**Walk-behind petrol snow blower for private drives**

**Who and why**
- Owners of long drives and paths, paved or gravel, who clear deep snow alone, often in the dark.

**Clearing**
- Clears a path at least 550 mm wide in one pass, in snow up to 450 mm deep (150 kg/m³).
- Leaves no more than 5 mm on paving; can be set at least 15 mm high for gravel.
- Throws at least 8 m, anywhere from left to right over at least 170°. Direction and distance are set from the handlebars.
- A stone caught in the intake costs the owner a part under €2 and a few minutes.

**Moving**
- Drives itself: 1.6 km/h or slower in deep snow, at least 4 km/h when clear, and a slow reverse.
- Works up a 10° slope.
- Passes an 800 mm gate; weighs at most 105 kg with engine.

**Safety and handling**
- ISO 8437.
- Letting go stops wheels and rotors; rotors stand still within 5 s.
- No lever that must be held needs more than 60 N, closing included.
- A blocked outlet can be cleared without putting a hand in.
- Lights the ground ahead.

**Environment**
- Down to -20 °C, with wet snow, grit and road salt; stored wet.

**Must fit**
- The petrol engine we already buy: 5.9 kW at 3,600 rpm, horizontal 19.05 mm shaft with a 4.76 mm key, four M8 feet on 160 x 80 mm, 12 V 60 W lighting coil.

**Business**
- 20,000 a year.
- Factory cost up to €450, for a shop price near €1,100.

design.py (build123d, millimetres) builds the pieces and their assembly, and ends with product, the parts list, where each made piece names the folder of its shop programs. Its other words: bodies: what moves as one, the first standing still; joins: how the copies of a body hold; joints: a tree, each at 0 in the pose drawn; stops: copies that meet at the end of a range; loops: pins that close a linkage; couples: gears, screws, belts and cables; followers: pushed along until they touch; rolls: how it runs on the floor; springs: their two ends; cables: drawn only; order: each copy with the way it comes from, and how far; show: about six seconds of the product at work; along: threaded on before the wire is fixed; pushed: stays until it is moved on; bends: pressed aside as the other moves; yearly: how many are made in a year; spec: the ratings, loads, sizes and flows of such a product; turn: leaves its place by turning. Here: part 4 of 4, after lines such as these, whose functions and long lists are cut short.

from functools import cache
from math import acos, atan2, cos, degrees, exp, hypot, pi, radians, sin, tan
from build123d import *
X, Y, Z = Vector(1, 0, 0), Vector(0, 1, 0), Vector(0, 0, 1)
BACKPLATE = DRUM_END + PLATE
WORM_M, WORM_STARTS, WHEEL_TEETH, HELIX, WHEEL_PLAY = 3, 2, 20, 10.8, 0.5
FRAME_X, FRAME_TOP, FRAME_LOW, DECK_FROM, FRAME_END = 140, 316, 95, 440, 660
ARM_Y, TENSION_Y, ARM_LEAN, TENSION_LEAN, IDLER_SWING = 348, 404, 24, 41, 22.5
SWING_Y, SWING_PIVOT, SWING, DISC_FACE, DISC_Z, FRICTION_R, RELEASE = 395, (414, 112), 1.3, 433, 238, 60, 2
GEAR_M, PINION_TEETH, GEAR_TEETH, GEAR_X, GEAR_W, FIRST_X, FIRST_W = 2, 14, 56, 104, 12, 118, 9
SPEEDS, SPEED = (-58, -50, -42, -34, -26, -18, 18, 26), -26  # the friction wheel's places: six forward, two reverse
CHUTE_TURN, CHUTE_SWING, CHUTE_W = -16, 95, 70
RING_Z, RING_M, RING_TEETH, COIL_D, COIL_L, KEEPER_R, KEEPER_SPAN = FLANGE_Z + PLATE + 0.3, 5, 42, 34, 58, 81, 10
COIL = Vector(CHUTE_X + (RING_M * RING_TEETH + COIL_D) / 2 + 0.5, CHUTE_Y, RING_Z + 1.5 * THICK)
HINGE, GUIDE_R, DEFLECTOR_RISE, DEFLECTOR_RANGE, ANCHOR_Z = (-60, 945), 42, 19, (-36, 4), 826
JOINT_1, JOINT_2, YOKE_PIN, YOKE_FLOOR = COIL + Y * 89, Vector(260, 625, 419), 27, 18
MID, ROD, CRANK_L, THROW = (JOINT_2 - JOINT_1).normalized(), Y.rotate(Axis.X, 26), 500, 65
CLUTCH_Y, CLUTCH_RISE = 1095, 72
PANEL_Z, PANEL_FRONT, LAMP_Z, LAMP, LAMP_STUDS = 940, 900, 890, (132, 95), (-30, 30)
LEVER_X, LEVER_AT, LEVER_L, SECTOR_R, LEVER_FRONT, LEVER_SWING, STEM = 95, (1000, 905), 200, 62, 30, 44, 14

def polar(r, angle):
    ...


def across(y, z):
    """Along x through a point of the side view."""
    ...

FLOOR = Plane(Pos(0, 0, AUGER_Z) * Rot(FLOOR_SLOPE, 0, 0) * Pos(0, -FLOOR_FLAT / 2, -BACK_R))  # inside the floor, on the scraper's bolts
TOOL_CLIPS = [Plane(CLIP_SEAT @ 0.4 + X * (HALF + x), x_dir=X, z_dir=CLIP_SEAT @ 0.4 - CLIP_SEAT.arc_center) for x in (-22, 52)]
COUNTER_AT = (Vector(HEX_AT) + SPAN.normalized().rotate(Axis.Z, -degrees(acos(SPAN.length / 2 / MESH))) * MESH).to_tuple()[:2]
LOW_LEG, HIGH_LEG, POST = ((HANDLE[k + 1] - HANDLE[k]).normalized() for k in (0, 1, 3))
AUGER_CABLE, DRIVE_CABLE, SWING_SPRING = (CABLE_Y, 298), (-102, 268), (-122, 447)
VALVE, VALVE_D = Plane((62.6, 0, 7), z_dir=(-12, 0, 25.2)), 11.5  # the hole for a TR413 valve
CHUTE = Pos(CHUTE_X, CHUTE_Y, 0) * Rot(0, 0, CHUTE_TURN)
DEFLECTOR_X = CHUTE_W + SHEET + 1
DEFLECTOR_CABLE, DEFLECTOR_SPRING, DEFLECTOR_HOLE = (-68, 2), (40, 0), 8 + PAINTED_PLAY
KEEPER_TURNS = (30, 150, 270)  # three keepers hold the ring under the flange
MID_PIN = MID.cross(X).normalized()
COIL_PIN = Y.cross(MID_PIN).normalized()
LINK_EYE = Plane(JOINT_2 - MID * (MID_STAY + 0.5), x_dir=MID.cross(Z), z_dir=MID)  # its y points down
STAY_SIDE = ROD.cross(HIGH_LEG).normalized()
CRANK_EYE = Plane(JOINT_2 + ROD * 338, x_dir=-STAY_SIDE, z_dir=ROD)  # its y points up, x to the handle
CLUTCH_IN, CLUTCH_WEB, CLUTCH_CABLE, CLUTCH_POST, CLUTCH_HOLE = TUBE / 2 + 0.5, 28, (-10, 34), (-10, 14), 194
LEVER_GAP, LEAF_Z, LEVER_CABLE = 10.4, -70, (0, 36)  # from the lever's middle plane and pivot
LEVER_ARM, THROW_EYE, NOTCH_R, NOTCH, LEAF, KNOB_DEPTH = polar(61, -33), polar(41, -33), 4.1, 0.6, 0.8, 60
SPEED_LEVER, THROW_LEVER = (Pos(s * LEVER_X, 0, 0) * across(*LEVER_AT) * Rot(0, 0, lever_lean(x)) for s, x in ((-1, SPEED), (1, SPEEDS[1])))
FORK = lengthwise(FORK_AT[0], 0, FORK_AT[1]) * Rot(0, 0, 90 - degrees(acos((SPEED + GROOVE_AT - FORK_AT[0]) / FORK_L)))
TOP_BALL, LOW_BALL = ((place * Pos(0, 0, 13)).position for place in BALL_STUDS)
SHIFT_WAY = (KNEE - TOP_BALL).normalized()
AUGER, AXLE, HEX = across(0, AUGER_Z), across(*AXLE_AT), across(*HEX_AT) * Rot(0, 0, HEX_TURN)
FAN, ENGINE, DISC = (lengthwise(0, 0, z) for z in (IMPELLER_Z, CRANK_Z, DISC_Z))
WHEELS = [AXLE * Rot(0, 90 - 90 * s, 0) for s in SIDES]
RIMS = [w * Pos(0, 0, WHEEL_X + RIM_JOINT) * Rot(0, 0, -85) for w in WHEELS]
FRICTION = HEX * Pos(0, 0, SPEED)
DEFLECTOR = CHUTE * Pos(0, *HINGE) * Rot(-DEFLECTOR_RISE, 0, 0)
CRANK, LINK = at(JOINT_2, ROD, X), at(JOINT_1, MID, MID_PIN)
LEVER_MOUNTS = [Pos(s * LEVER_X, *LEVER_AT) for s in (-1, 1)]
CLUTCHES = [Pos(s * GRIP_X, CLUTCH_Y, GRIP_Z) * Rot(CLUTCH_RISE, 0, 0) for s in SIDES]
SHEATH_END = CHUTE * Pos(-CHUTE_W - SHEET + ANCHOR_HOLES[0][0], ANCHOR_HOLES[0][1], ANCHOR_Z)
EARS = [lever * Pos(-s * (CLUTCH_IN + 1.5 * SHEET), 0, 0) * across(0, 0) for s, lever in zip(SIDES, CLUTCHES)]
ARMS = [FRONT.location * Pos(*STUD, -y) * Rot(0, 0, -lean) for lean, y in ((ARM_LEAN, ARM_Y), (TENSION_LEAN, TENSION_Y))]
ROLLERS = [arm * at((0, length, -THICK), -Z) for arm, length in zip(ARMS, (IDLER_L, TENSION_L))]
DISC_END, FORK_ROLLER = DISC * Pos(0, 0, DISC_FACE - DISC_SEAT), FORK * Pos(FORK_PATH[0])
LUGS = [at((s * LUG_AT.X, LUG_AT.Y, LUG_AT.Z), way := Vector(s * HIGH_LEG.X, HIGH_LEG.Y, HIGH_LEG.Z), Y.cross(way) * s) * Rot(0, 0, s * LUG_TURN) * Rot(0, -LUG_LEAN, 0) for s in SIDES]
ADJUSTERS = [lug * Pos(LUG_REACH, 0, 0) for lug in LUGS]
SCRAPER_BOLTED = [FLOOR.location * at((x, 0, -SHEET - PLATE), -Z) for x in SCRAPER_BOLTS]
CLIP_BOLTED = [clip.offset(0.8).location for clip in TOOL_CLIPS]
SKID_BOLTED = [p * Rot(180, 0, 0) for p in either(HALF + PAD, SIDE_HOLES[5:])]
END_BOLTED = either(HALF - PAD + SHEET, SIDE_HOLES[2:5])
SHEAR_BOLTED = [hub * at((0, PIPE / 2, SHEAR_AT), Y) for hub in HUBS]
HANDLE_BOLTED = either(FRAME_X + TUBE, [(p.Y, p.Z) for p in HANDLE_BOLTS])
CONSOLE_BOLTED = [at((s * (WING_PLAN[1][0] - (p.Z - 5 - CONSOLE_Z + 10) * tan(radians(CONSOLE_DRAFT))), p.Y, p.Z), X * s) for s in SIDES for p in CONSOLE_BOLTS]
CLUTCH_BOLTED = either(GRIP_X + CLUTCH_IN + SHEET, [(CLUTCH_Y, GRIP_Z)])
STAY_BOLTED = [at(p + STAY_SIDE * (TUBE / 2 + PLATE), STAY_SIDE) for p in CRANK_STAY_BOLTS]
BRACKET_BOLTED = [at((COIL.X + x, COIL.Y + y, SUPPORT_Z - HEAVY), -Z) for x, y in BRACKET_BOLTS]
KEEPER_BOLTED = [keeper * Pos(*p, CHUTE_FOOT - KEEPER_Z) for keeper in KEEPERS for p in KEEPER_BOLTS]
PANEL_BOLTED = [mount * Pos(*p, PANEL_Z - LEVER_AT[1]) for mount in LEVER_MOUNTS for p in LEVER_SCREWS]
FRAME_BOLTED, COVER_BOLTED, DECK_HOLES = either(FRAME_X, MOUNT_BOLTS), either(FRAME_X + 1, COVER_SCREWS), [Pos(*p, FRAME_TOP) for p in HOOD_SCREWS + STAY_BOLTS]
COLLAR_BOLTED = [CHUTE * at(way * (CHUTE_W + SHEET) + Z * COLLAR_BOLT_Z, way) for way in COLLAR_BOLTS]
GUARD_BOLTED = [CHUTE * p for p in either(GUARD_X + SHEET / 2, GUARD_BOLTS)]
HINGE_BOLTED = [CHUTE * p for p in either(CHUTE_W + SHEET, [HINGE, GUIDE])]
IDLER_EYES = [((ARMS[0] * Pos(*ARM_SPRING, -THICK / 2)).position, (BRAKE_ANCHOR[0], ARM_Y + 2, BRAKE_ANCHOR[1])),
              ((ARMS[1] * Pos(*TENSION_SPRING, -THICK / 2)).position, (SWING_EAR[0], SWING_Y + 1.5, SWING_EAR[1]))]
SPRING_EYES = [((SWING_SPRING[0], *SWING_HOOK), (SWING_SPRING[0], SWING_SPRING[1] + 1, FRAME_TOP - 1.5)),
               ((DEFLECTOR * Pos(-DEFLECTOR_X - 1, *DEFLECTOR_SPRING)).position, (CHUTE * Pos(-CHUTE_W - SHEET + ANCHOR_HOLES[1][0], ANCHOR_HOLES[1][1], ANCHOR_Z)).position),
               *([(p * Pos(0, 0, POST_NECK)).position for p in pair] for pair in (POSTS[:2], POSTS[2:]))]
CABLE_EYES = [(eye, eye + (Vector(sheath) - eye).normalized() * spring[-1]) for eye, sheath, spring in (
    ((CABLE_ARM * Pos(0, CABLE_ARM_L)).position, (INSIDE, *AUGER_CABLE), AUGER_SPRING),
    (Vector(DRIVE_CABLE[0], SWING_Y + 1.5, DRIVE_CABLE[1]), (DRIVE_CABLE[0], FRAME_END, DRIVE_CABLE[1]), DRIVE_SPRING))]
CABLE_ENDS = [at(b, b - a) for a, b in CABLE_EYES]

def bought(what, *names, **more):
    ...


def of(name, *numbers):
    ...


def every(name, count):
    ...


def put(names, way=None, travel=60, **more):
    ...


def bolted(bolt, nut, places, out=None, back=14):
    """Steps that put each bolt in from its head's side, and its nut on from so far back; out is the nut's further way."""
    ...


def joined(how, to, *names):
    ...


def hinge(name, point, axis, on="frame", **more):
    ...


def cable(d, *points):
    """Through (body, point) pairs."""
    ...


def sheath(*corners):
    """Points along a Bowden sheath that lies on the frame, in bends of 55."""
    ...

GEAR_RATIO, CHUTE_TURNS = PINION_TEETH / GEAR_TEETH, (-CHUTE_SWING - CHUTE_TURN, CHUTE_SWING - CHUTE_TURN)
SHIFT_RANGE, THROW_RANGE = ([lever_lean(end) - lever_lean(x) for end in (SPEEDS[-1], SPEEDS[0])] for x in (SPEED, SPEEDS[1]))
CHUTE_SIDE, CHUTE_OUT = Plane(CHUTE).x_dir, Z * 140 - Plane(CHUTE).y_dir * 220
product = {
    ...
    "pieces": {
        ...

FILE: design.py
        **bought("BEARING 6203-2RS", "Rear inner ring", "Rear outer ring", material="steel"), **bought("BEARING 6202-2RS", "Inner ring", "Outer ring", material="steel"),
        **bought("BEARING 698-2RS", "Roller inner ring", "Roller outer ring", material="steel"), **bought("ISO2338 4x10", "Dowel", finish="steel"),
        # screws without a lock nut have a locking patch
        **bought("ISO7380 M8x16", "Scraper bolt"), **bought("ISO7380 M8x20", "Skid bolt"), **bought("ISO7380 M6x25", "Case screw", "Keeper screw"), **bought("ISO7380 M6x40", "Console bolt"),

        **bought("ISO7380 M6x12", "Guard bolt", "Clip bolt", "Disc screw"), **bought("ISO7380 M6x16", "Collar bolt", "Panel screw"), **bought("ISO7380 M5x12", "Friction screw"),
        **bought("ISO4017 M8x16", "End bolt", "Frame bolt"), **bought("ISO4017 M8x20", "Pulley bolt", "Engine bolt"), **bought("ISO4017 M8x30", "Lever bolt"),
        **bought("ISO4017 M8x40", "Handle bolt", "Idler bolt"), **bought("ISO4017 M6x10", "Housing bolt", "Cover screw"), **bought("ISO4017 M6x16", "Deck screw"),
        **bought("ISO4017 M6x20", "Spring bolt", "Bracket bolt"), **bought("ISO4017 M8x25", "Finger bolt"), **bought("ISO4017 M6x40", "Stay bolt", "Clutch bolt"),
        **bought("ISO7040 M8", "Scraper nut", "Skid nut", "End nut", "Handle nut", "Lever nut", "Stud nut", "Idler nut"), **bought("ISO4032 M8", "Jam nut", "Rod nut", "Adjuster nut"), **bought("ISO4032 M6", "Spring nut", "Shear nut"),
        **bought("ISO7040 M6", "Collar nut", "Guard nut", "Hinge nut", "Bracket nut", "Stay nut", "Clutch nut", "Console nut", "Lamp nut", "Clip nut",
                 "Keeper nut", "Panel nut"),
        **bought("DIN6799 10", "Clip"), **bought("DIN6799 12", "Gear clip"), **bought("ISO7089 M10", "Grip washer"), **bought("ISO7089 M6", "Deck washer"),
        **bought("NYLON M8", "Nylon washer", finish="white plastic"), **bought("RIVET 4x3.8", "Rivet"),
    },
    "bodies": {
        "frame": ["Frame-1"],
        "engine": ["Crankshaft-1", "Engine key-1", "Engine pulley-1", "Pulley washer-2", "Pulley bolt-2"],
        "impeller": ["Impeller shaft-1", "Worm-1", "Worm key-1", "Impeller disc-1", "Impeller hub-1", *every("Impeller vane", 3), *every("Impeller pin", 2), "Rear inner ring-1",
                     *every("Pulley half", 2), "Pulley hub-1", "Pulley key-1", "Pulley washer-1", "Pulley bolt-1"],
        "auger": ["Auger shaft-1", "Worm wheel-1", "Wheel key-1", *every("Left flight", 2), *every("Right flight", 2), *every("Auger hub", 4), *every("Shear bolt", 4),
                  *every("Shear nut", 8), *every("Spacer", 6)],
        "idler": ["Idler arm-1", "Stud sleeve-1", "Cable arm-1", "Auger cable spring-1", "Cable eye-1", "Weld stud-1", "Brake pad-1", "Idler core-1", "Idler nut-1"], "idler wheel": ["Idler wheel-1"],
        "tensioner": ["Tension arm-1", "Idler core-2", "Idler bolt-1", "Idler nut-2"], "tension wheel": ["Idler wheel-2"],
        "swing": ["Swing plate-1", "Spindle-1", *of("Inner ring", 3, 4), "Disc washer-1", "Disc screw-1", "Drive cable spring-1", "Cable eye-2"],
        "disc": ["Drive disc-1", *of("Outer ring", 3, 4), "Circlip-1"],
        "hex": ["Hex shaft-1", "Pinion-1", *every("Hex pin", 3), *of("Inner ring", 1, 2)],
        "friction wheel": ["Friction hub-1", "Friction ring-1", *every("Friction plate", 2), *every("Friction screw", 3)],
        "cluster": ["Cluster gear-1", "Gear bush-1"],
        "axle": ["Axle-1", "Axle gear-1", "Gear pin-1", *(c for n in ("Wheel hub", "Outer rim", "Inner rim", "Tyre", "Valve", "Lynch pin", "Lynch ring") for c in every(n, 2))],
        "fork": ["Shift fork-1", "Shift crank-1", "Fork pin-1", "Ball stud-2", "Stud nut-2", "Roller inner ring-1"], "fork roller": ["Roller outer ring-1"],
        "shift rod": ["Shift rod-1", *every("Rod nut", 2), *every("Ball socket", 2)],
        "speed lever": ["Lever-1", "Knob-1", "Ball stud-1", "Stud nut-1"], "throw lever": ["Lever-2", "Knob-2"],
        "auger lever": ["Clutch lever-1", "Cable ear-1", "Spring post-1"], "drive lever": ["Clutch lever-2", "Cable ear-2", "Spring post-3"],
        "crank": ["Crank-1", "Yoke-4", *of("Joint pin", 4, 6), "Grip washer-1", "Push cap-1"], "crank grip": ["Crank grip-1"], "rear cross": ["Cross-2"],
        "link": ["Link shaft-1", *of("Yoke", 2, 3), *of("Joint pin", 2, 3)], "front cross": ["Cross-1"],
        "chute worm": ["Chute worm-1", "Worm shaft-1", "Yoke-1", *of("Joint pin", 1, 5)],
        "chute": ["Chute-1", "Chute ring-1", "Chute gear-1", "Guard band-1", "Guard wire-1", "Cable anchor-1", *every("Keeper", 3), *every("Keeper screw", 6), *every("Keeper nut", 6),
                  *every("Collar bolt", 3), *every("Collar nut", 3), *(c for n in ("Guard bolt", "Guard nut", "Hinge screw", "Hinge nut") for c in every(n, 4))],
        "deflector": ["Deflector-1"],
    },
    "joins": [  # welds are MIG fillets, but for spot welds (rim to rim, pulley half to half, cable anchor, cable ears), the weld nuts and the weld stud
        *joined("weld", "Bucket back-1", "Left side-1", "Right side-1", "Drum-1"), *joined("weld", "Drum-1", "Drum plate-1", "Neck-1"),
        *joined("weld", "Neck-1", "Neck flange-1", "Worm support-1"), *joined("weld", "Drum plate-1", "Mount-1", "Mount-2", "Idler stud-1", *every("Guide nut", 2)),
        *([f, h, "weld"] for f, h in zip(every("Left flight", 2) + every("Right flight", 2), every("Auger hub", 4))),
        *joined("weld", "Impeller disc-1", "Impeller hub-1", *every("Impeller vane", 3)), *joined("weld", "Impeller hub-1", *every("Impeller vane", 3)),
        *joined("weld", "Pulley hub-1", *every("Pulley half", 2)), ["Pulley half-1", "Pulley half-2", "weld"],
        *([f"{a}-{k}", f"{b}-{k}", "weld"] for k in (1, 2) for a, b in (("Outer rim", "Wheel hub"), ("Inner rim", "Wheel hub"), ("Outer rim", "Inner rim"))),
        *joined("weld", "Mount-1", *of("Mount nut", 1, 2)), *joined("weld", "Mount-2", *of("Mount nut", 3, 4)), *joined("weld", "Frame-1", "Engine plate-1", "Fork tube-1", *every("Frame nut", 8)),
        *joined("weld", "Idler arm-1", "Stud sleeve-1", "Weld stud-1"), ["Cable arm-1", "Stud sleeve-1", "weld"], ["Spindle-1", "Swing plate-1", "weld"],
        *joined("weld", "Left handle-1", "Cable lug-1", *of("Handle sleeve", 1, 2)), *joined("weld", "Right handle-1", "Cable lug-2", *of("Handle sleeve", 3, 4)),
        *([f"Cable ear-{k}", f"Clutch lever-{k}", "weld"] for k in (1, 2)),
        ["Guard wire-1", "Guard band-1", "weld"], ["Cable anchor-1", "Chute-1", "weld"], ["Brake pad-1", "Idler arm-1", "glue"], *joined("clamp", "Clean out tool-1", *every("Tool clip", 2)),
        # spring pins are drawn at their holes' size, and the push-on cap bites with a toothed ring
        *joined("press", "Impeller shaft-1", *every("Impeller pin", 2)), *joined("press", "Hex shaft-1", *every("Hex pin", 3)), *joined("press", "Gear pin-1", "Axle-1", "Axle gear-1"), ["Fork pin-1", "Shift fork-1", "press"],
        *joined("press", "Worm shaft-1", *of("Joint pin", 1, 5)), *joined("press", "Link shaft-1", *of("Joint pin", 2, 3)), *joined("press", "Crank-1", *of("Joint pin", 4, 6), "Push cap-1"),
        *joined("press", "Spindle-1", *of("Inner ring", 3, 4)), *joined("press", "Drive disc-1", *of("Outer ring", 3, 4)), *joined("press", "Hex shaft-1", *of("Inner ring", 1, 2)),
        ["Outer ring-1", "Housing-1", "press"], ["Outer ring-2", "Housing-2", "press"], ["Rear outer ring-1", "Rear housing-1", "press"], ["Roller inner ring-1", "Shift fork-1", "press"],
        # the dowelled halves of the gearcase nip the other two bushes and the third seal; anaerobic sealant shuts the faced joint
        *joined("press", "Left case-1", "Seal-1", "Wheel bush-1"), *joined("press", "Right case-1", "Seal-2", "Wheel bush-2", *every("Dowel", 2)), ["Seal-3", "Right case-1", "clamp"],
        ["Spring post-1", "Cable ear-1", "press"], ["Spring post-3", "Cable ear-2", "press"], *joined("press", "Panel-1", *of("Spring post", 2, 4)),
        ["Gear bush-1", "Cluster gear-1", "press"], ["Tube plug-1", "Left handle-1", "press"], ["Tube plug-2", "Right handle-1", "press"],
        ["Rod bush-1", "Link stay-1", "snap"], ["Rod bush-2", "Crank stay-1", "snap"], ["Grip-1", "Left handle-1", "press"], ["Grip-2", "Right handle-1", "press"],
        # air presses the tyres' beads on the rims, and knobs and valves hook behind barbs
        *([f"{a}-{k}", f"{b}-{k}", "press"] for k in (1, 2) for a, b in (("Knob", "Lever"), ("Tyre", "Outer rim"), ("Tyre", "Inner rim"), ("Valve", "Outer rim"))),
    ],
    "joints": [
        hinge("engine", ENGINE * Pos(0, 0, 480), -Y), hinge("impeller", FAN * Pos(0, 0, BACKPLATE), -Y), hinge("auger", AUGER, X),
        hinge("auger lever", CLUTCHES[0], -X, range=[0, CLUTCH_RISE], holds_by="hand"), hinge("drive lever", CLUTCHES[1], -X, range=[0, CLUTCH_RISE], holds_by="hand"),
        hinge("idler", ARMS[0], Y, range=[0, IDLER_SWING]), hinge("idler wheel", ROLLERS[0], Y, "idler"),
        hinge("tensioner", ARMS[1], Y, range=[-10, 14]), hinge("tension wheel", ROLLERS[1], Y, "tensioner"),
        hinge("swing", across(*SWING_PIVOT), -X, range=[0, SWING]), hinge("disc", DISC * Pos(0, 0, DISC_FACE - 20), -Y, "swing"),
        hinge("hex", HEX, X), hinge("cluster", across(*COUNTER_AT) * Pos(0, 0, GEAR_X + GEAR_W), X), hinge("axle", AXLE, X),
        {"name": "friction wheel", "type": "slide", "on": "hex", "moves": "friction wheel", "at": tuple(FRICTION.position), "axis": tuple(X), "range": [SPEEDS[0] - SPEED - 3, SPEEDS[-1] - SPEED + 3]},
        # each console lever is held by its detent and by the friction of its disc spring, together 3.5 N m
        hinge("speed lever", SPEED_LEVER, X, range=SHIFT_RANGE, holds_by=["Detent leaf-1", "Lever-1"]), hinge("fork", FORK * Pos(0, 0, FRAME_END), Y),
        hinge("fork roller", FORK_ROLLER * Pos(0, 0, 3), Y, "fork"),
        {"name": "shift rod", "type": "ball", "on": "speed lever", "moves": "shift rod", "at": tuple(TOP_BALL), "axis": tuple(X), "range": {"tilt": [-15, 15], "lean": [-15, 15], "turn": [-45, 45]}},
        hinge("throw lever", THROW_LEVER, X, range=THROW_RANGE, holds_by=["Detent leaf-2", "Lever-2"]),
        hinge("crank", CRANK_EYE.origin, ROD, range=[-a * RING_TEETH for a in CHUTE_TURNS[::-1]]), hinge("crank grip", CRANK * Pos(THROW, 0, CRANK_L + 80), ROD, "crank"),
        hinge("rear cross", JOINT_2, X, "crank"), hinge("link", LINK_EYE.origin, MID), hinge("front cross", JOINT_1, MID_PIN, "link"), hinge("chute worm", COIL, Y),
        hinge("chute", CHUTE * Pos(0, 0, RING_Z), Z, range=CHUTE_TURNS), hinge("deflector", DEFLECTOR, CHUTE_SIDE, "chute", range=DEFLECTOR_RANGE),
    ],
    "stops": [
        *({"joint": j, "at": a, "between": [f"Clutch lever-{k}", c]} for k, j, side in ((1, "auger lever", "Left"), (2, "drive lever", "Right"))
          for a, c in ((0, side + " handle-1"), (CLUTCH_RISE, f"Grip-{k}"))),
        *({"joint": j, "at": a, "between": [c, "Panel-1"]} for j, c, ends in (("speed lever", "Lever-1", SHIFT_RANGE), ("throw lever", "Lever-2", THROW_RANGE)) for a in ends),
        *({"joint": "chute", "at": a, "between": ["Chute gear-1", "Worm bracket-1"]} for a in CHUTE_TURNS),
        {"joint": "idler", "at": 0, "between": ["Brake pad-1", "Auger belt-1"]}, {"joint": "swing", "at": 0, "between": ["Swing plate-1", "Mount-2"]},
    ],
    "loops": [
        {"between": ["shift rod", "fork"], "type": "ball", "at": tuple(LOW_BALL), "axis": tuple(Y)},
        {"between": ["rear cross", "link"], "at": tuple(JOINT_2 + MID_PIN * 8.5), "axis": tuple(MID_PIN)}, {"between": ["front cross", "chute worm"], "at": tuple(JOINT_1 + COIL_PIN * 8.5), "axis": tuple(COIL_PIN)},
    ],
    "couples": [
        # the belt drives only while the auger lever is held
        {"follows": "impeller", "drive": "engine", "between": ["Pulley half-1", "Engine pulley-1"], "belt": "Auger belt-1"},
        {"follows": "auger", "drive": "impeller", "ratio": WORM_STARTS / WHEEL_TEETH, "between": ["Worm wheel-1", "Worm-1"]},
        {"follows": "disc", "drive": "engine", "between": ["Drive disc-1", "Engine pulley-1"], "belt": "Drive belt-1"},
        # the disc, square to the wheel, drives only while the drive lever is held; this is second gear's ratio, and it changes with the wheel's place
        {"follows": "hex", "drive": "disc", "between": ["Friction ring-1", "Drive disc-1"], "friction": True, "ratio": -SPEED / FRICTION_R},
        {"follows": "cluster", "drive": "hex", "ratio": -GEAR_RATIO, "between": ["Cluster gear-1", "Pinion-1"]},
        {"follows": "axle", "drive": "cluster", "ratio": -GEAR_RATIO, "between": ["Axle gear-1", "Cluster gear-1"]},
        {"follows": "chute", "drive": "chute worm", "ratio": -1 / RING_TEETH, "between": ["Chute gear-1", "Chute worm-1"]},
        # each clutch lever draws 40 of cable; its end spring takes what the idler or the swing plate leaves, and is drawn unstretched; the three ratios are means
        {"follows": "idler", "drive": "auger lever", "ratio": IDLER_SWING / CLUTCH_RISE, "cable": True},
        {"follows": "swing", "drive": "drive lever", "ratio": SWING / CLUTCH_RISE, "cable": True},
        {"follows": "deflector", "drive": "throw lever", "ratio": 39.5 / LEVER_SWING, "cable": True},
    ],
    "followers": [{"joint": "friction wheel", "between": ["Friction hub-1", "Roller outer ring-1"], "pushed": True}, {"joint": "tensioner", "between": ["Idler wheel-2", "Drive belt-1"], "toward": 1}],
    "rolls": {"along": [0, -1, 0], "wheels": [["axle", "Tyre-1", "Tyre-2"]], "driven_by": "axle"},
    "bends": [["Detent leaf-1", "Lever-1"], ["Detent leaf-2", "Lever-2"]],
    "springs": [{"copy": copy, "from": [a, tuple(eyes[0])], "to": [b, tuple(eyes[1])]} for (copy, a, b), eyes in zip((
        ("Spring-1", "swing", "frame"), ("Spring-2", "deflector", "chute"), ("Spring-3", "auger lever", "frame"), ("Spring-4", "drive lever", "frame"),
        ("Idler spring-1", "idler", "frame"), ("Tension spring-1", "tensioner", "swing"), ("Auger cable spring-1", "idler", "idler"), ("Drive cable spring-1", "swing", "swing")),
        SPRING_EYES + IDLER_EYES + CABLE_EYES)],
    "cables": [
        cable(4, ("auger lever", EARS[0] * Pos(*CLUTCH_CABLE, -3)), ("frame", ADJUSTERS[0] * Pos(0, 0, 18)),
              *sheath(*(ADJUSTERS[0] * Pos(0, 0, z) for z in (-22, -80)), (200, 530, 425), (200, *AUGER_CABLE), (FRAME_X, *AUGER_CABLE)),
              ("frame", (FRAME_X - 20, *AUGER_CABLE)), ("idler", CABLE_ENDS[0] * Pos(0, 0, 15))),
        cable(4, ("drive lever", EARS[1] * Pos(*CLUTCH_CABLE, 3)), ("frame", ADJUSTERS[1] * Pos(0, 0, 18)),
              *sheath(*(ADJUSTERS[1] * Pos(0, 0, z) for z in (-22, -230)), *((DRIVE_CABLE[0], FRAME_END + y, DRIVE_CABLE[1]) for y in (70, -30))), ("swing", CABLE_ENDS[1] * Pos(0, 0, 15))),
        # its loop beside the fuel tank follows the chute from side to side
        cable(5, ("throw lever", THROW_LEVER * Pos(*THROW_EYE, 5)),
              *sheath(*(LEVER_MOUNTS[1] * Pos(1, LEVER_CABLE[1], LEAF_Z + z) for z in (-2, -60)), (40, 740, 735), (-110, 470, 735), (-110, 330, 660),
                      *(SHEATH_END * Pos(0, 0, z) for z in (-160, -80)))[:-1], *(("chute", SHEATH_END * Pos(0, 0, z)) for z in (-80, -40, 0)),
              ("deflector", DEFLECTOR * Pos(-DEFLECTOR_X - 5, *DEFLECTOR_CABLE))),
        *(cable(3, ("frame", (x, PANEL_FRONT + 1, 852)), ("frame", (x - 50, 915, 815)), ("frame", (x - 130, 930, 790)), ("frame", (x - 140, 860, 640)), ("frame", (x - 60, 700, 540))) for x in (-12, -15)),
        cable(8, *(("frame", p) for p in ((-200, 510, 566), (-231, 510, 573), (-252, 510, 545), (-236, 510, 506), (-182, 510, 490)))),  # the mains starter's lead
    ],
    "order": [
        *({"group": f"mount {k}", "steps": [put(f"Mount-{k}"), put(of("Mount nut", 2 * k - 1, 2 * k), X * -s, 20)]} for k, s in ((1, 1), (2, -1))),
        {"group": "drum plate", "steps": [put("Drum plate-1"), put(every("Guide nut", 2), -Y, 20)]},
        {"group": "bucket", "steps": [put("Bucket back-1"), put("Drum-1", Y, 150), put("@drum plate", Y), put("Neck-1", Z, 150), put("Worm support-1", X), put("Neck flange-1", Z),
                                      put("Left side-1", X), put("Right side-1", -X), put("@mount 1", Y), put("@mount 2", Y), put("Idler stud-1", Y)]},
        put("@bucket"), put("Scraper-1", -FLOOR.z_dir), *bolted("Scraper bolt", "Scraper nut", SCRAPER_BOLTED),
        put(every("Tool clip", 2), TOOL_CLIPS[0].z_dir), *bolted("Clip bolt", "Clip nut", CLIP_BOLTED), put("Clean out tool-1", TOOL_CLIPS[0].z_dir, 40),
        put("Skid-1", X), put("Skid-2", -X), *bolted("Skid bolt", "Skid washer", SKID_BOLTED), put(of("Skid nut", 1, 2), X, 14), put(of("Skid nut", 3, 4), -X, 14),
        {"group": "rear bearing", "steps": [put("Rear housing-1"), put(["Rear inner ring-1", "Rear outer ring-1"], -Y)]},

        put("@rear bearing", Y), put(of("Housing bolt", 1, 2), -Y), put("Spring bolt-1", Y), put("Spring nut-1", -Y),
        *({"group": f"auger {k + 1}", "steps": [put(f"Auger hub-{k + 1}"), put(flight, X, 130)]} for k, flight in enumerate(every("Left flight", 2) + every("Right flight", 2))),

        {"group": "impeller", "steps": [put("Impeller disc-1"), put("Impeller hub-1", -Y), put(every("Impeller vane", 3), -Y, 120)]},
        {"group": "worm", "steps": [put("Impeller shaft-1"), put("Seal-3", -Y, 120), put("Tail bush-1", -Y, 120), put("Thrust bearing-1", -Y, 100), put("Worm key-1", Z), put("Worm-1", -Y, 90), put("Nose bush-1", -Y)]},
        {"group": "case 1", "steps": [put("Left case-1"), put("Wheel bush-1", -X)]}, {"group": "case 2", "steps": [put("Right case-1"), put(["Wheel bush-2", *every("Dowel", 2)], X)]},
        {"group": "rotors", "steps": [
            put("Auger shaft-1"), put("Wheel key-1", Y), put("Worm wheel-1", X, 330), put("@worm", Z),
            put("@case 1", X, 330), put("@case 2", -X, 330), put(every("Case screw", 7), X), put("Grease nipple-1", Z), put("Seal-1", X, 330), put("Seal-2", -X, 330),
            put("@impeller", Y, 180), put(every("Impeller pin", 2), X, 30),
            *(put(name, X * s, 330) for s, names in ((1, ("Spacer-1", "@auger 1", "Spacer-3", "Spacer-5", "@auger 2", "End bearing-1")),
                                                     (-1, ("Spacer-2", "@auger 3", "Spacer-4", "Spacer-6", "@auger 4", "End bearing-2"))) for name in names),
            *bolted("Shear bolt", "Shear nut", SHEAR_BOLTED),
            *(put(f"Shear nut-{k}", -Plane(p).z_dir, 14) for k, p in enumerate(SHEAR_BOLTED, 5))]},  # locked against the first four
        put("@rotors", -Y, 550), *bolted("End bolt", "End nut", END_BOLTED),
        {"group": "pulley", "steps": [put("Pulley hub-1"), put("Pulley half-2", Y), put("Pulley half-1", Y)]},
        {"group": "idler arm", "steps": [put("Idler arm-1"), put(["Stud sleeve-1", "Weld stud-1"], Y), put("Cable arm-1", Y)]},
        {"group": "idler", "steps": [put("@idler arm"), put("Brake pad-1", Y, 30), put(["Idler core-1", "Idler wheel-1"], Y), put("Idler nut-1", Y), put("Idler spring-1", Y)]},
        {"group": "tensioner", "steps": [put("Tension arm-1"), put(["Idler core-2", "Idler wheel-2"], Y), put("Idler bolt-1", Y), put("Idler nut-2", -Y)]},
        put("Pulley key-1", path=[(0, 0, 3.3), (0, 40, 0)]),
        put(["@idler", "@pulley"], Y, 100),  # together, for the pad lies between the rims
        put("Pulley washer-1", Y), put("Pulley bolt-1", Y),
        put(every("Guide washer", 2), path=[(0, 4, 0), (0, 0, -100)]), put(every("Belt guide", 2), Y), put("Auger cable spring-1", Y), put("Cable eye-1", Plane(CABLE_ENDS[0]).z_dir, 20),
        {"group": "swing plate", "steps": [put("Swing plate-1"), put("Spindle-1", Y)]},
        {"group": "drive disc", "steps": [put("Drive disc-1"), *(put(of("Inner ring", k) + of("Outer ring", k), -Y) for k in (4, 3)), put("Circlip-1", -Y)]},
        {"group": "disc", "steps": [put("@swing plate"), put("@drive disc", Y), put("Disc washer-1", Y), put("Disc screw-1", Y), put("Drive cable spring-1", Y)]},
        {"group": "fork", "steps": [put("Shift fork-1"), put(["Roller inner ring-1", "Roller outer ring-1"], -Y)]},
        {"group": "friction wheel", "steps": [put("Friction hub-1"), put("Friction plate-1", -X), put("Friction ring-1", -X), put("Friction plate-2", -X), put(every("Friction screw", 3), -X)]},
        *({"group": f"bearing {k}", "steps": [put(f"Housing-{k}"), put(of("Inner ring", k) + of("Outer ring", k), X * -s)]} for k, s in ((1, 1), (2, -1))),
        {"group": "hex shaft", "steps": [put("Hex shaft-1"), put("Pinion-1", X), put(of("Hex pin", 2, 3), Plane(HEX).y_dir, 30)]},
        {"group": "cluster", "steps": [put("Cluster gear-1"), put("Gear bush-1", X)]},
        {"group": "frame", "steps": [put("Frame-1"), put(of("Frame nut", 5, 6, 7, 8), -Z, 20), put("Engine plate-1", -Z, 230),
                                     put("Fork tube-1", Y, 140), put(of("Frame nut", 1, 2), -X, 20), put(of("Frame nut", 3, 4), X, 20)]},
        {"group": "shift crank", "steps": [put("Shift crank-1"), put("Ball stud-2", Y), put("Stud nut-2", -Y)]},
        {"group": "drive", "steps": [
            put("@frame"), put(["Engine-1", "Engine cowl-1", "Fuel cap-1", "Crankshaft-1"], Z), put(every("Engine bolt", 4), -Z), put("Engine key-1", Z, 10),
            put("Engine pulley-1", -Y, 90), put("Pulley washer-2", -Y), put("Pulley bolt-2", -Y),
            put("@fork", -Y, 200), put("@shift crank", Y), put("Fork pin-1", Plane(FORK).x_dir, 25),
            put("@friction wheel", -Y, 220), put("@hex shaft", X, 320),
            put("Hex pin-1", Plane(HEX).y_dir, 30),  # the punch comes in at the frame's open front, the anvil at its open bottom
            put("@bearing 1", X), put("@bearing 2", -X),
            put(of("Housing bolt", 3, 4), -X, 14), put(of("Housing bolt", 5, 6), X, 14), put("@cluster", -Z, 150), put("Counter rod-1", X, 300), put(every("Gear clip", 2), -Z, 100),
            put("Axle gear-1", path=[(0, 15, 0), (0, 0, -150)]), put("Axle bush-1", X), put("Axle bush-2", -X), put("Axle-1", X, 610), put("Gear pin-1", Z, 40),
            put("@disc", -Y, 150), put("Cross rod-1", X, 300), put(of("Clip", 1, 2) + of("Gear clip", 3, 4), -Y, 25), put("Spring-1", path=[(0, 15, 0), (0, 0, -220)])]},
        put("@drive", Y, 200), *bolted("Frame bolt", None, FRAME_BOLTED),
        *(step for k, s in ((1, 1), (2, -1)) for step in (put(f"Belt finger-{k}", X * s, 120), *(put(f"Finger {n}-{k}", path=[(0, -back, 0), (s * 120, 0, 0)]) for n, back in (("washer", 2), ("bolt", 26))))),
        put("@tensioner", turn={"at": tuple(ARMS[1].position), "axis": tuple(Y), "angle": -30}, path=[(0, 9, 0), (0, 0, 200)]),
        put("Clip-3", -Z, 20), put("Tension spring-1", path=[(0, -15, 0), (200, 0, 0)]),
        put(["Auger belt-1", "Drive belt-1"], in_place="wound"),  # the endless belts are hung on before bucket and frame meet, and then rolled into their grooves
        {"group": "guard", "steps": [put("Guard band-1"), put("Guard wire-1", Z)]},
        {"group": "chute", "steps": [put("Chute-1"), put("Cable anchor-1", -CHUTE_SIDE)]},
        put("Chute ring-1", Z), put("Chute gear-1", Z), *(put(f"Keeper-{k + 1}", Vector(polar(1, a + CHUTE_TURN)), 15) for k, a in enumerate(KEEPER_TURNS)),
        *bolted("Keeper screw", "Keeper nut", KEEPER_BOLTED),
        put("@chute", Z), *bolted("Collar bolt", "Collar nut", COLLAR_BOLTED, CHUTE_OUT), put("@guard", -Plane(CHUTE).y_dir, 150), *bolted("Guard bolt", "Guard nut", GUARD_BOLTED, CHUTE_OUT),
        put("Deflector-1", Z, 120), *bolted("Hinge screw", "Hinge nut", HINGE_BOLTED, CHUTE_OUT - Z * 200), put("Spring-2", -CHUTE_SIDE),
        {"group": "link stay", "steps": [put("Link stay-1"), put("Rod bush-1", MID)]},
        put("Worm bracket-1", X), *bolted("Bracket bolt", "Bracket nut", BRACKET_BOLTED, X * 80), put("Chute worm-1", X), put("Worm shaft-1", Y, 115), put("Joint pin-5", -COIL_PIN, 35),
        {"group": "link", "steps": [put("Link shaft-1"), put(["Yoke-1", "Cross-1", "Yoke-2"], -MID, 25), put("Joint pin-2", MID_PIN, 25), put("@link stay", MID)]},
        put("@link", path=[(0, 20, 0), (0, 0, 5), (120, 0, 0)]), put("Joint pin-1", -COIL_PIN, 25),
        put("Belt guard-1", path=[(0, 0, 3.5), (150, 0, 0)]), put("Belt cover-1", path=[(0, 0, 3.5), (-150, 0, 0)]), put(of("Deck washer", 1, 2), Z, 15),
        put("Deck screw-1", path=[(0, 0, 18), (-80, 0, 0)]), put("Deck screw-2", path=[(0, 0, 18), (0, 8, 0), (90, 0, 0)]),
        *({"group": f"handle {k}", "steps": [put(side + " handle-1"), put(f"Cable lug-{k}", Plane(LUGS[k - 1]).x_dir), put(of("Handle sleeve", 2 * k - 1, 2 * k), X)]} for k, side in ((1, "Left"), (2, "Right"))),
        *({"group": f"plugged handle {k}", "steps": [put(f"@handle {k}"), put(f"Tube plug-{k}", -LOW_LEG)]} for k in (1, 2)),
        put("@plugged handle 1", X), put("@plugged handle 2", -X), *bolted("Handle bolt", "Handle nut", HANDLE_BOLTED, Z * -220, 45),
        *({"group": f"adjuster {k}", "steps": [put(f"Cable adjuster-{k}"), put(f"Adjuster nut-{k + 2}", Plane(p).z_dir, 30)]} for k, p in enumerate(ADJUSTERS, 1)),
        *(step for k, p in enumerate(ADJUSTERS, 1) for step in (put(f"@adjuster {k}", -Plane(p).z_dir, 25), put(f"Adjuster nut-{k}", Plane(p).z_dir, 20))),
        put("Cable eye-2", path=[(0, 30, 0), (0, 0, -200)]), put("Bottom cover-1", -Z, 40), *bolted("Cover screw", None, COVER_BOLTED),
        *({"group": f"rim {k}", "steps": [put(f"Wheel hub-{k}"), put(f"Inner rim-{k}", X * s, 120), put(f"Outer rim-{k}", X * s, 120)]} for k, s in ((1, 1), (2, -1))),
        # the tyres are levered over the rims' flanges
        *({"group": f"wheel {k}", "steps": [put(f"@rim {k}"), put(f"Valve-{k}", -Plane(RIMS[k - 1] * VALVE.location).z_dir, 36), put(f"Tyre-{k}", in_place="opened")]} for k in (1, 2)),
        put("@wheel 1", X, 180), put("@wheel 2", -X, 180),
        *(step for k, w in enumerate(map(Plane, WHEELS), 1) for step in (put(f"Lynch pin-{k}", path=[tuple(w.y_dir * 42), tuple(w.z_dir * 40)]), put(f"Lynch ring-{k}", w.z_dir, 20))),
        put(of("Deck washer", 3, 4), Z, 15), put(of("Deck screw", 3, 4), path=[(0, 0, 18), (0, 8, 0), (90, 0, 0)]),
        put(["Yoke-3", "Cross-2", "Yoke-4"], MID, 25), put("Joint pin-3", MID_PIN, 25),
        put("Crank stay-1", STAY_SIDE), *bolted("Stay bolt", "Stay nut", STAY_BOLTED), put("Rod bush-2", ROD, 20), put("Crank-1", ROD, 340), put("Joint pin-4", X, 25),
        put("Joint pin-6", X, 25), put("Grip washer-1", ROD, 140), put("Crank grip-1", ROD, 140), put("Push cap-1", ROD),
        *({"group": f"lever {k}", "steps": [
            put(f"Lever bracket-{k}"), put(f"Detent leaf-{k}", X, 30), put(of("Rivet", 2 * k - 1, 2 * k), -Z, 15),
            *(put(f"{name}-{k}", X) for name in ("Jam nut", "Nylon washer", "Lever", "Disc spring", "Lever bolt")), put(f"Lever nut-{k}", -X, 20)]} for k in (1, 2)),
        {"group": "controls", "steps": [
            put("Panel-1"), put("Spring post-2", -X, 15), put("Spring post-4", X, 15), put("@lever 1", -Plane(SPEED_LEVER).y_dir, 220), put("@lever 2", -Plane(THROW_LEVER).y_dir, 220), *bolted("Panel screw", "Panel nut", PANEL_BOLTED),
            put("Ball stud-1", X, 30), put("Stud nut-1", path=[(-15, 0, 0), (0, 60, 0)])]},
        {"group": "shift rod", "steps": [put("Shift rod-1"), put("Rod nut-1", -SHIFT_WAY), put("Rod nut-2", -Z), put("Ball socket-1", -SHIFT_WAY), put("Ball socket-2", -Z)]},
        put("@controls", Z, 120), put("Console-1", path=[(0, 0, 50), (0, -11, 25), (0, 0, 250)]), *bolted("Console bolt", "Console nut", CONSOLE_BOLTED), put(["Lamp-1", "Lens-1"], -Y, 90), put(every("Lamp nut", 2), Y, 15),
        *(put(f"Knob-{k + 1}", Plane(p).y_dir, 70) for k, p in enumerate((SPEED_LEVER, THROW_LEVER))),
        put("@shift rod", path=[(10, 10, 0), (0, 0, -60), (0, 150, 0)]),
        *({"group": f"clutch lever {k}", "steps": [put(f"Clutch lever-{k}"), put(f"Cable ear-{k}", X * -s, 15)]} for k, s in ((1, 1), (2, -1))),
        *({"group": f"clutch {k}", "steps": [put(f"@clutch lever {k}"), put(f"Spring post-{2 * k - 1}", X * -s, 15)]} for k, s in ((1, 1), (2, -1))),
        put(["@clutch 1", "@clutch 2"], Z), *bolted("Clutch bolt", "Clutch nut", CLUTCH_BOLTED), put(of("Spring", 3, 4), path=[(0, 10, -12), (0, 90, 0)]), put(every("Grip", 2), Y, 170),
    ],
    "show": [{"light": True, "seconds": 0.5}, {"move": {"auger lever": CLUTCH_RISE, "drive lever": CLUTCH_RISE}, "seconds": 0.7}, {"move": {"engine": 10800}, "seconds": 3, "steady": True},
             {"move": {"crank": -1440, "throw lever": -25}, "seconds": 1.8}],
    "spec": {"size": [684, 1493, 1168], "grams": 93000, "volts": 12, "watts": 20,
             "work": [{"drive": "crank", "by": "hand", "out": "chute", "travel": 2 * CHUTE_SWING, "newtons": 8000},
                      {"drive": "throw lever", "by": "hand", "out": "deflector", "travel": 39, "newtons": 1000}],
             "loads": [{"joint": "impeller", "newton_metres": 47}, {"joint": "auger", "newton_metres": 120}, {"joint": "axle", "newton_metres": 80},
                       {"joint": "crank", "newton_metres": 6.5}, *({"joint": j, "newtons": 100} for j in ("speed lever", "throw lever", "auger lever", "drive lever")),
                       *({"on": f"Grip-{k}", "newtons": 150, "way": [0, 0, -1]} for k in (1, 2))]},
}
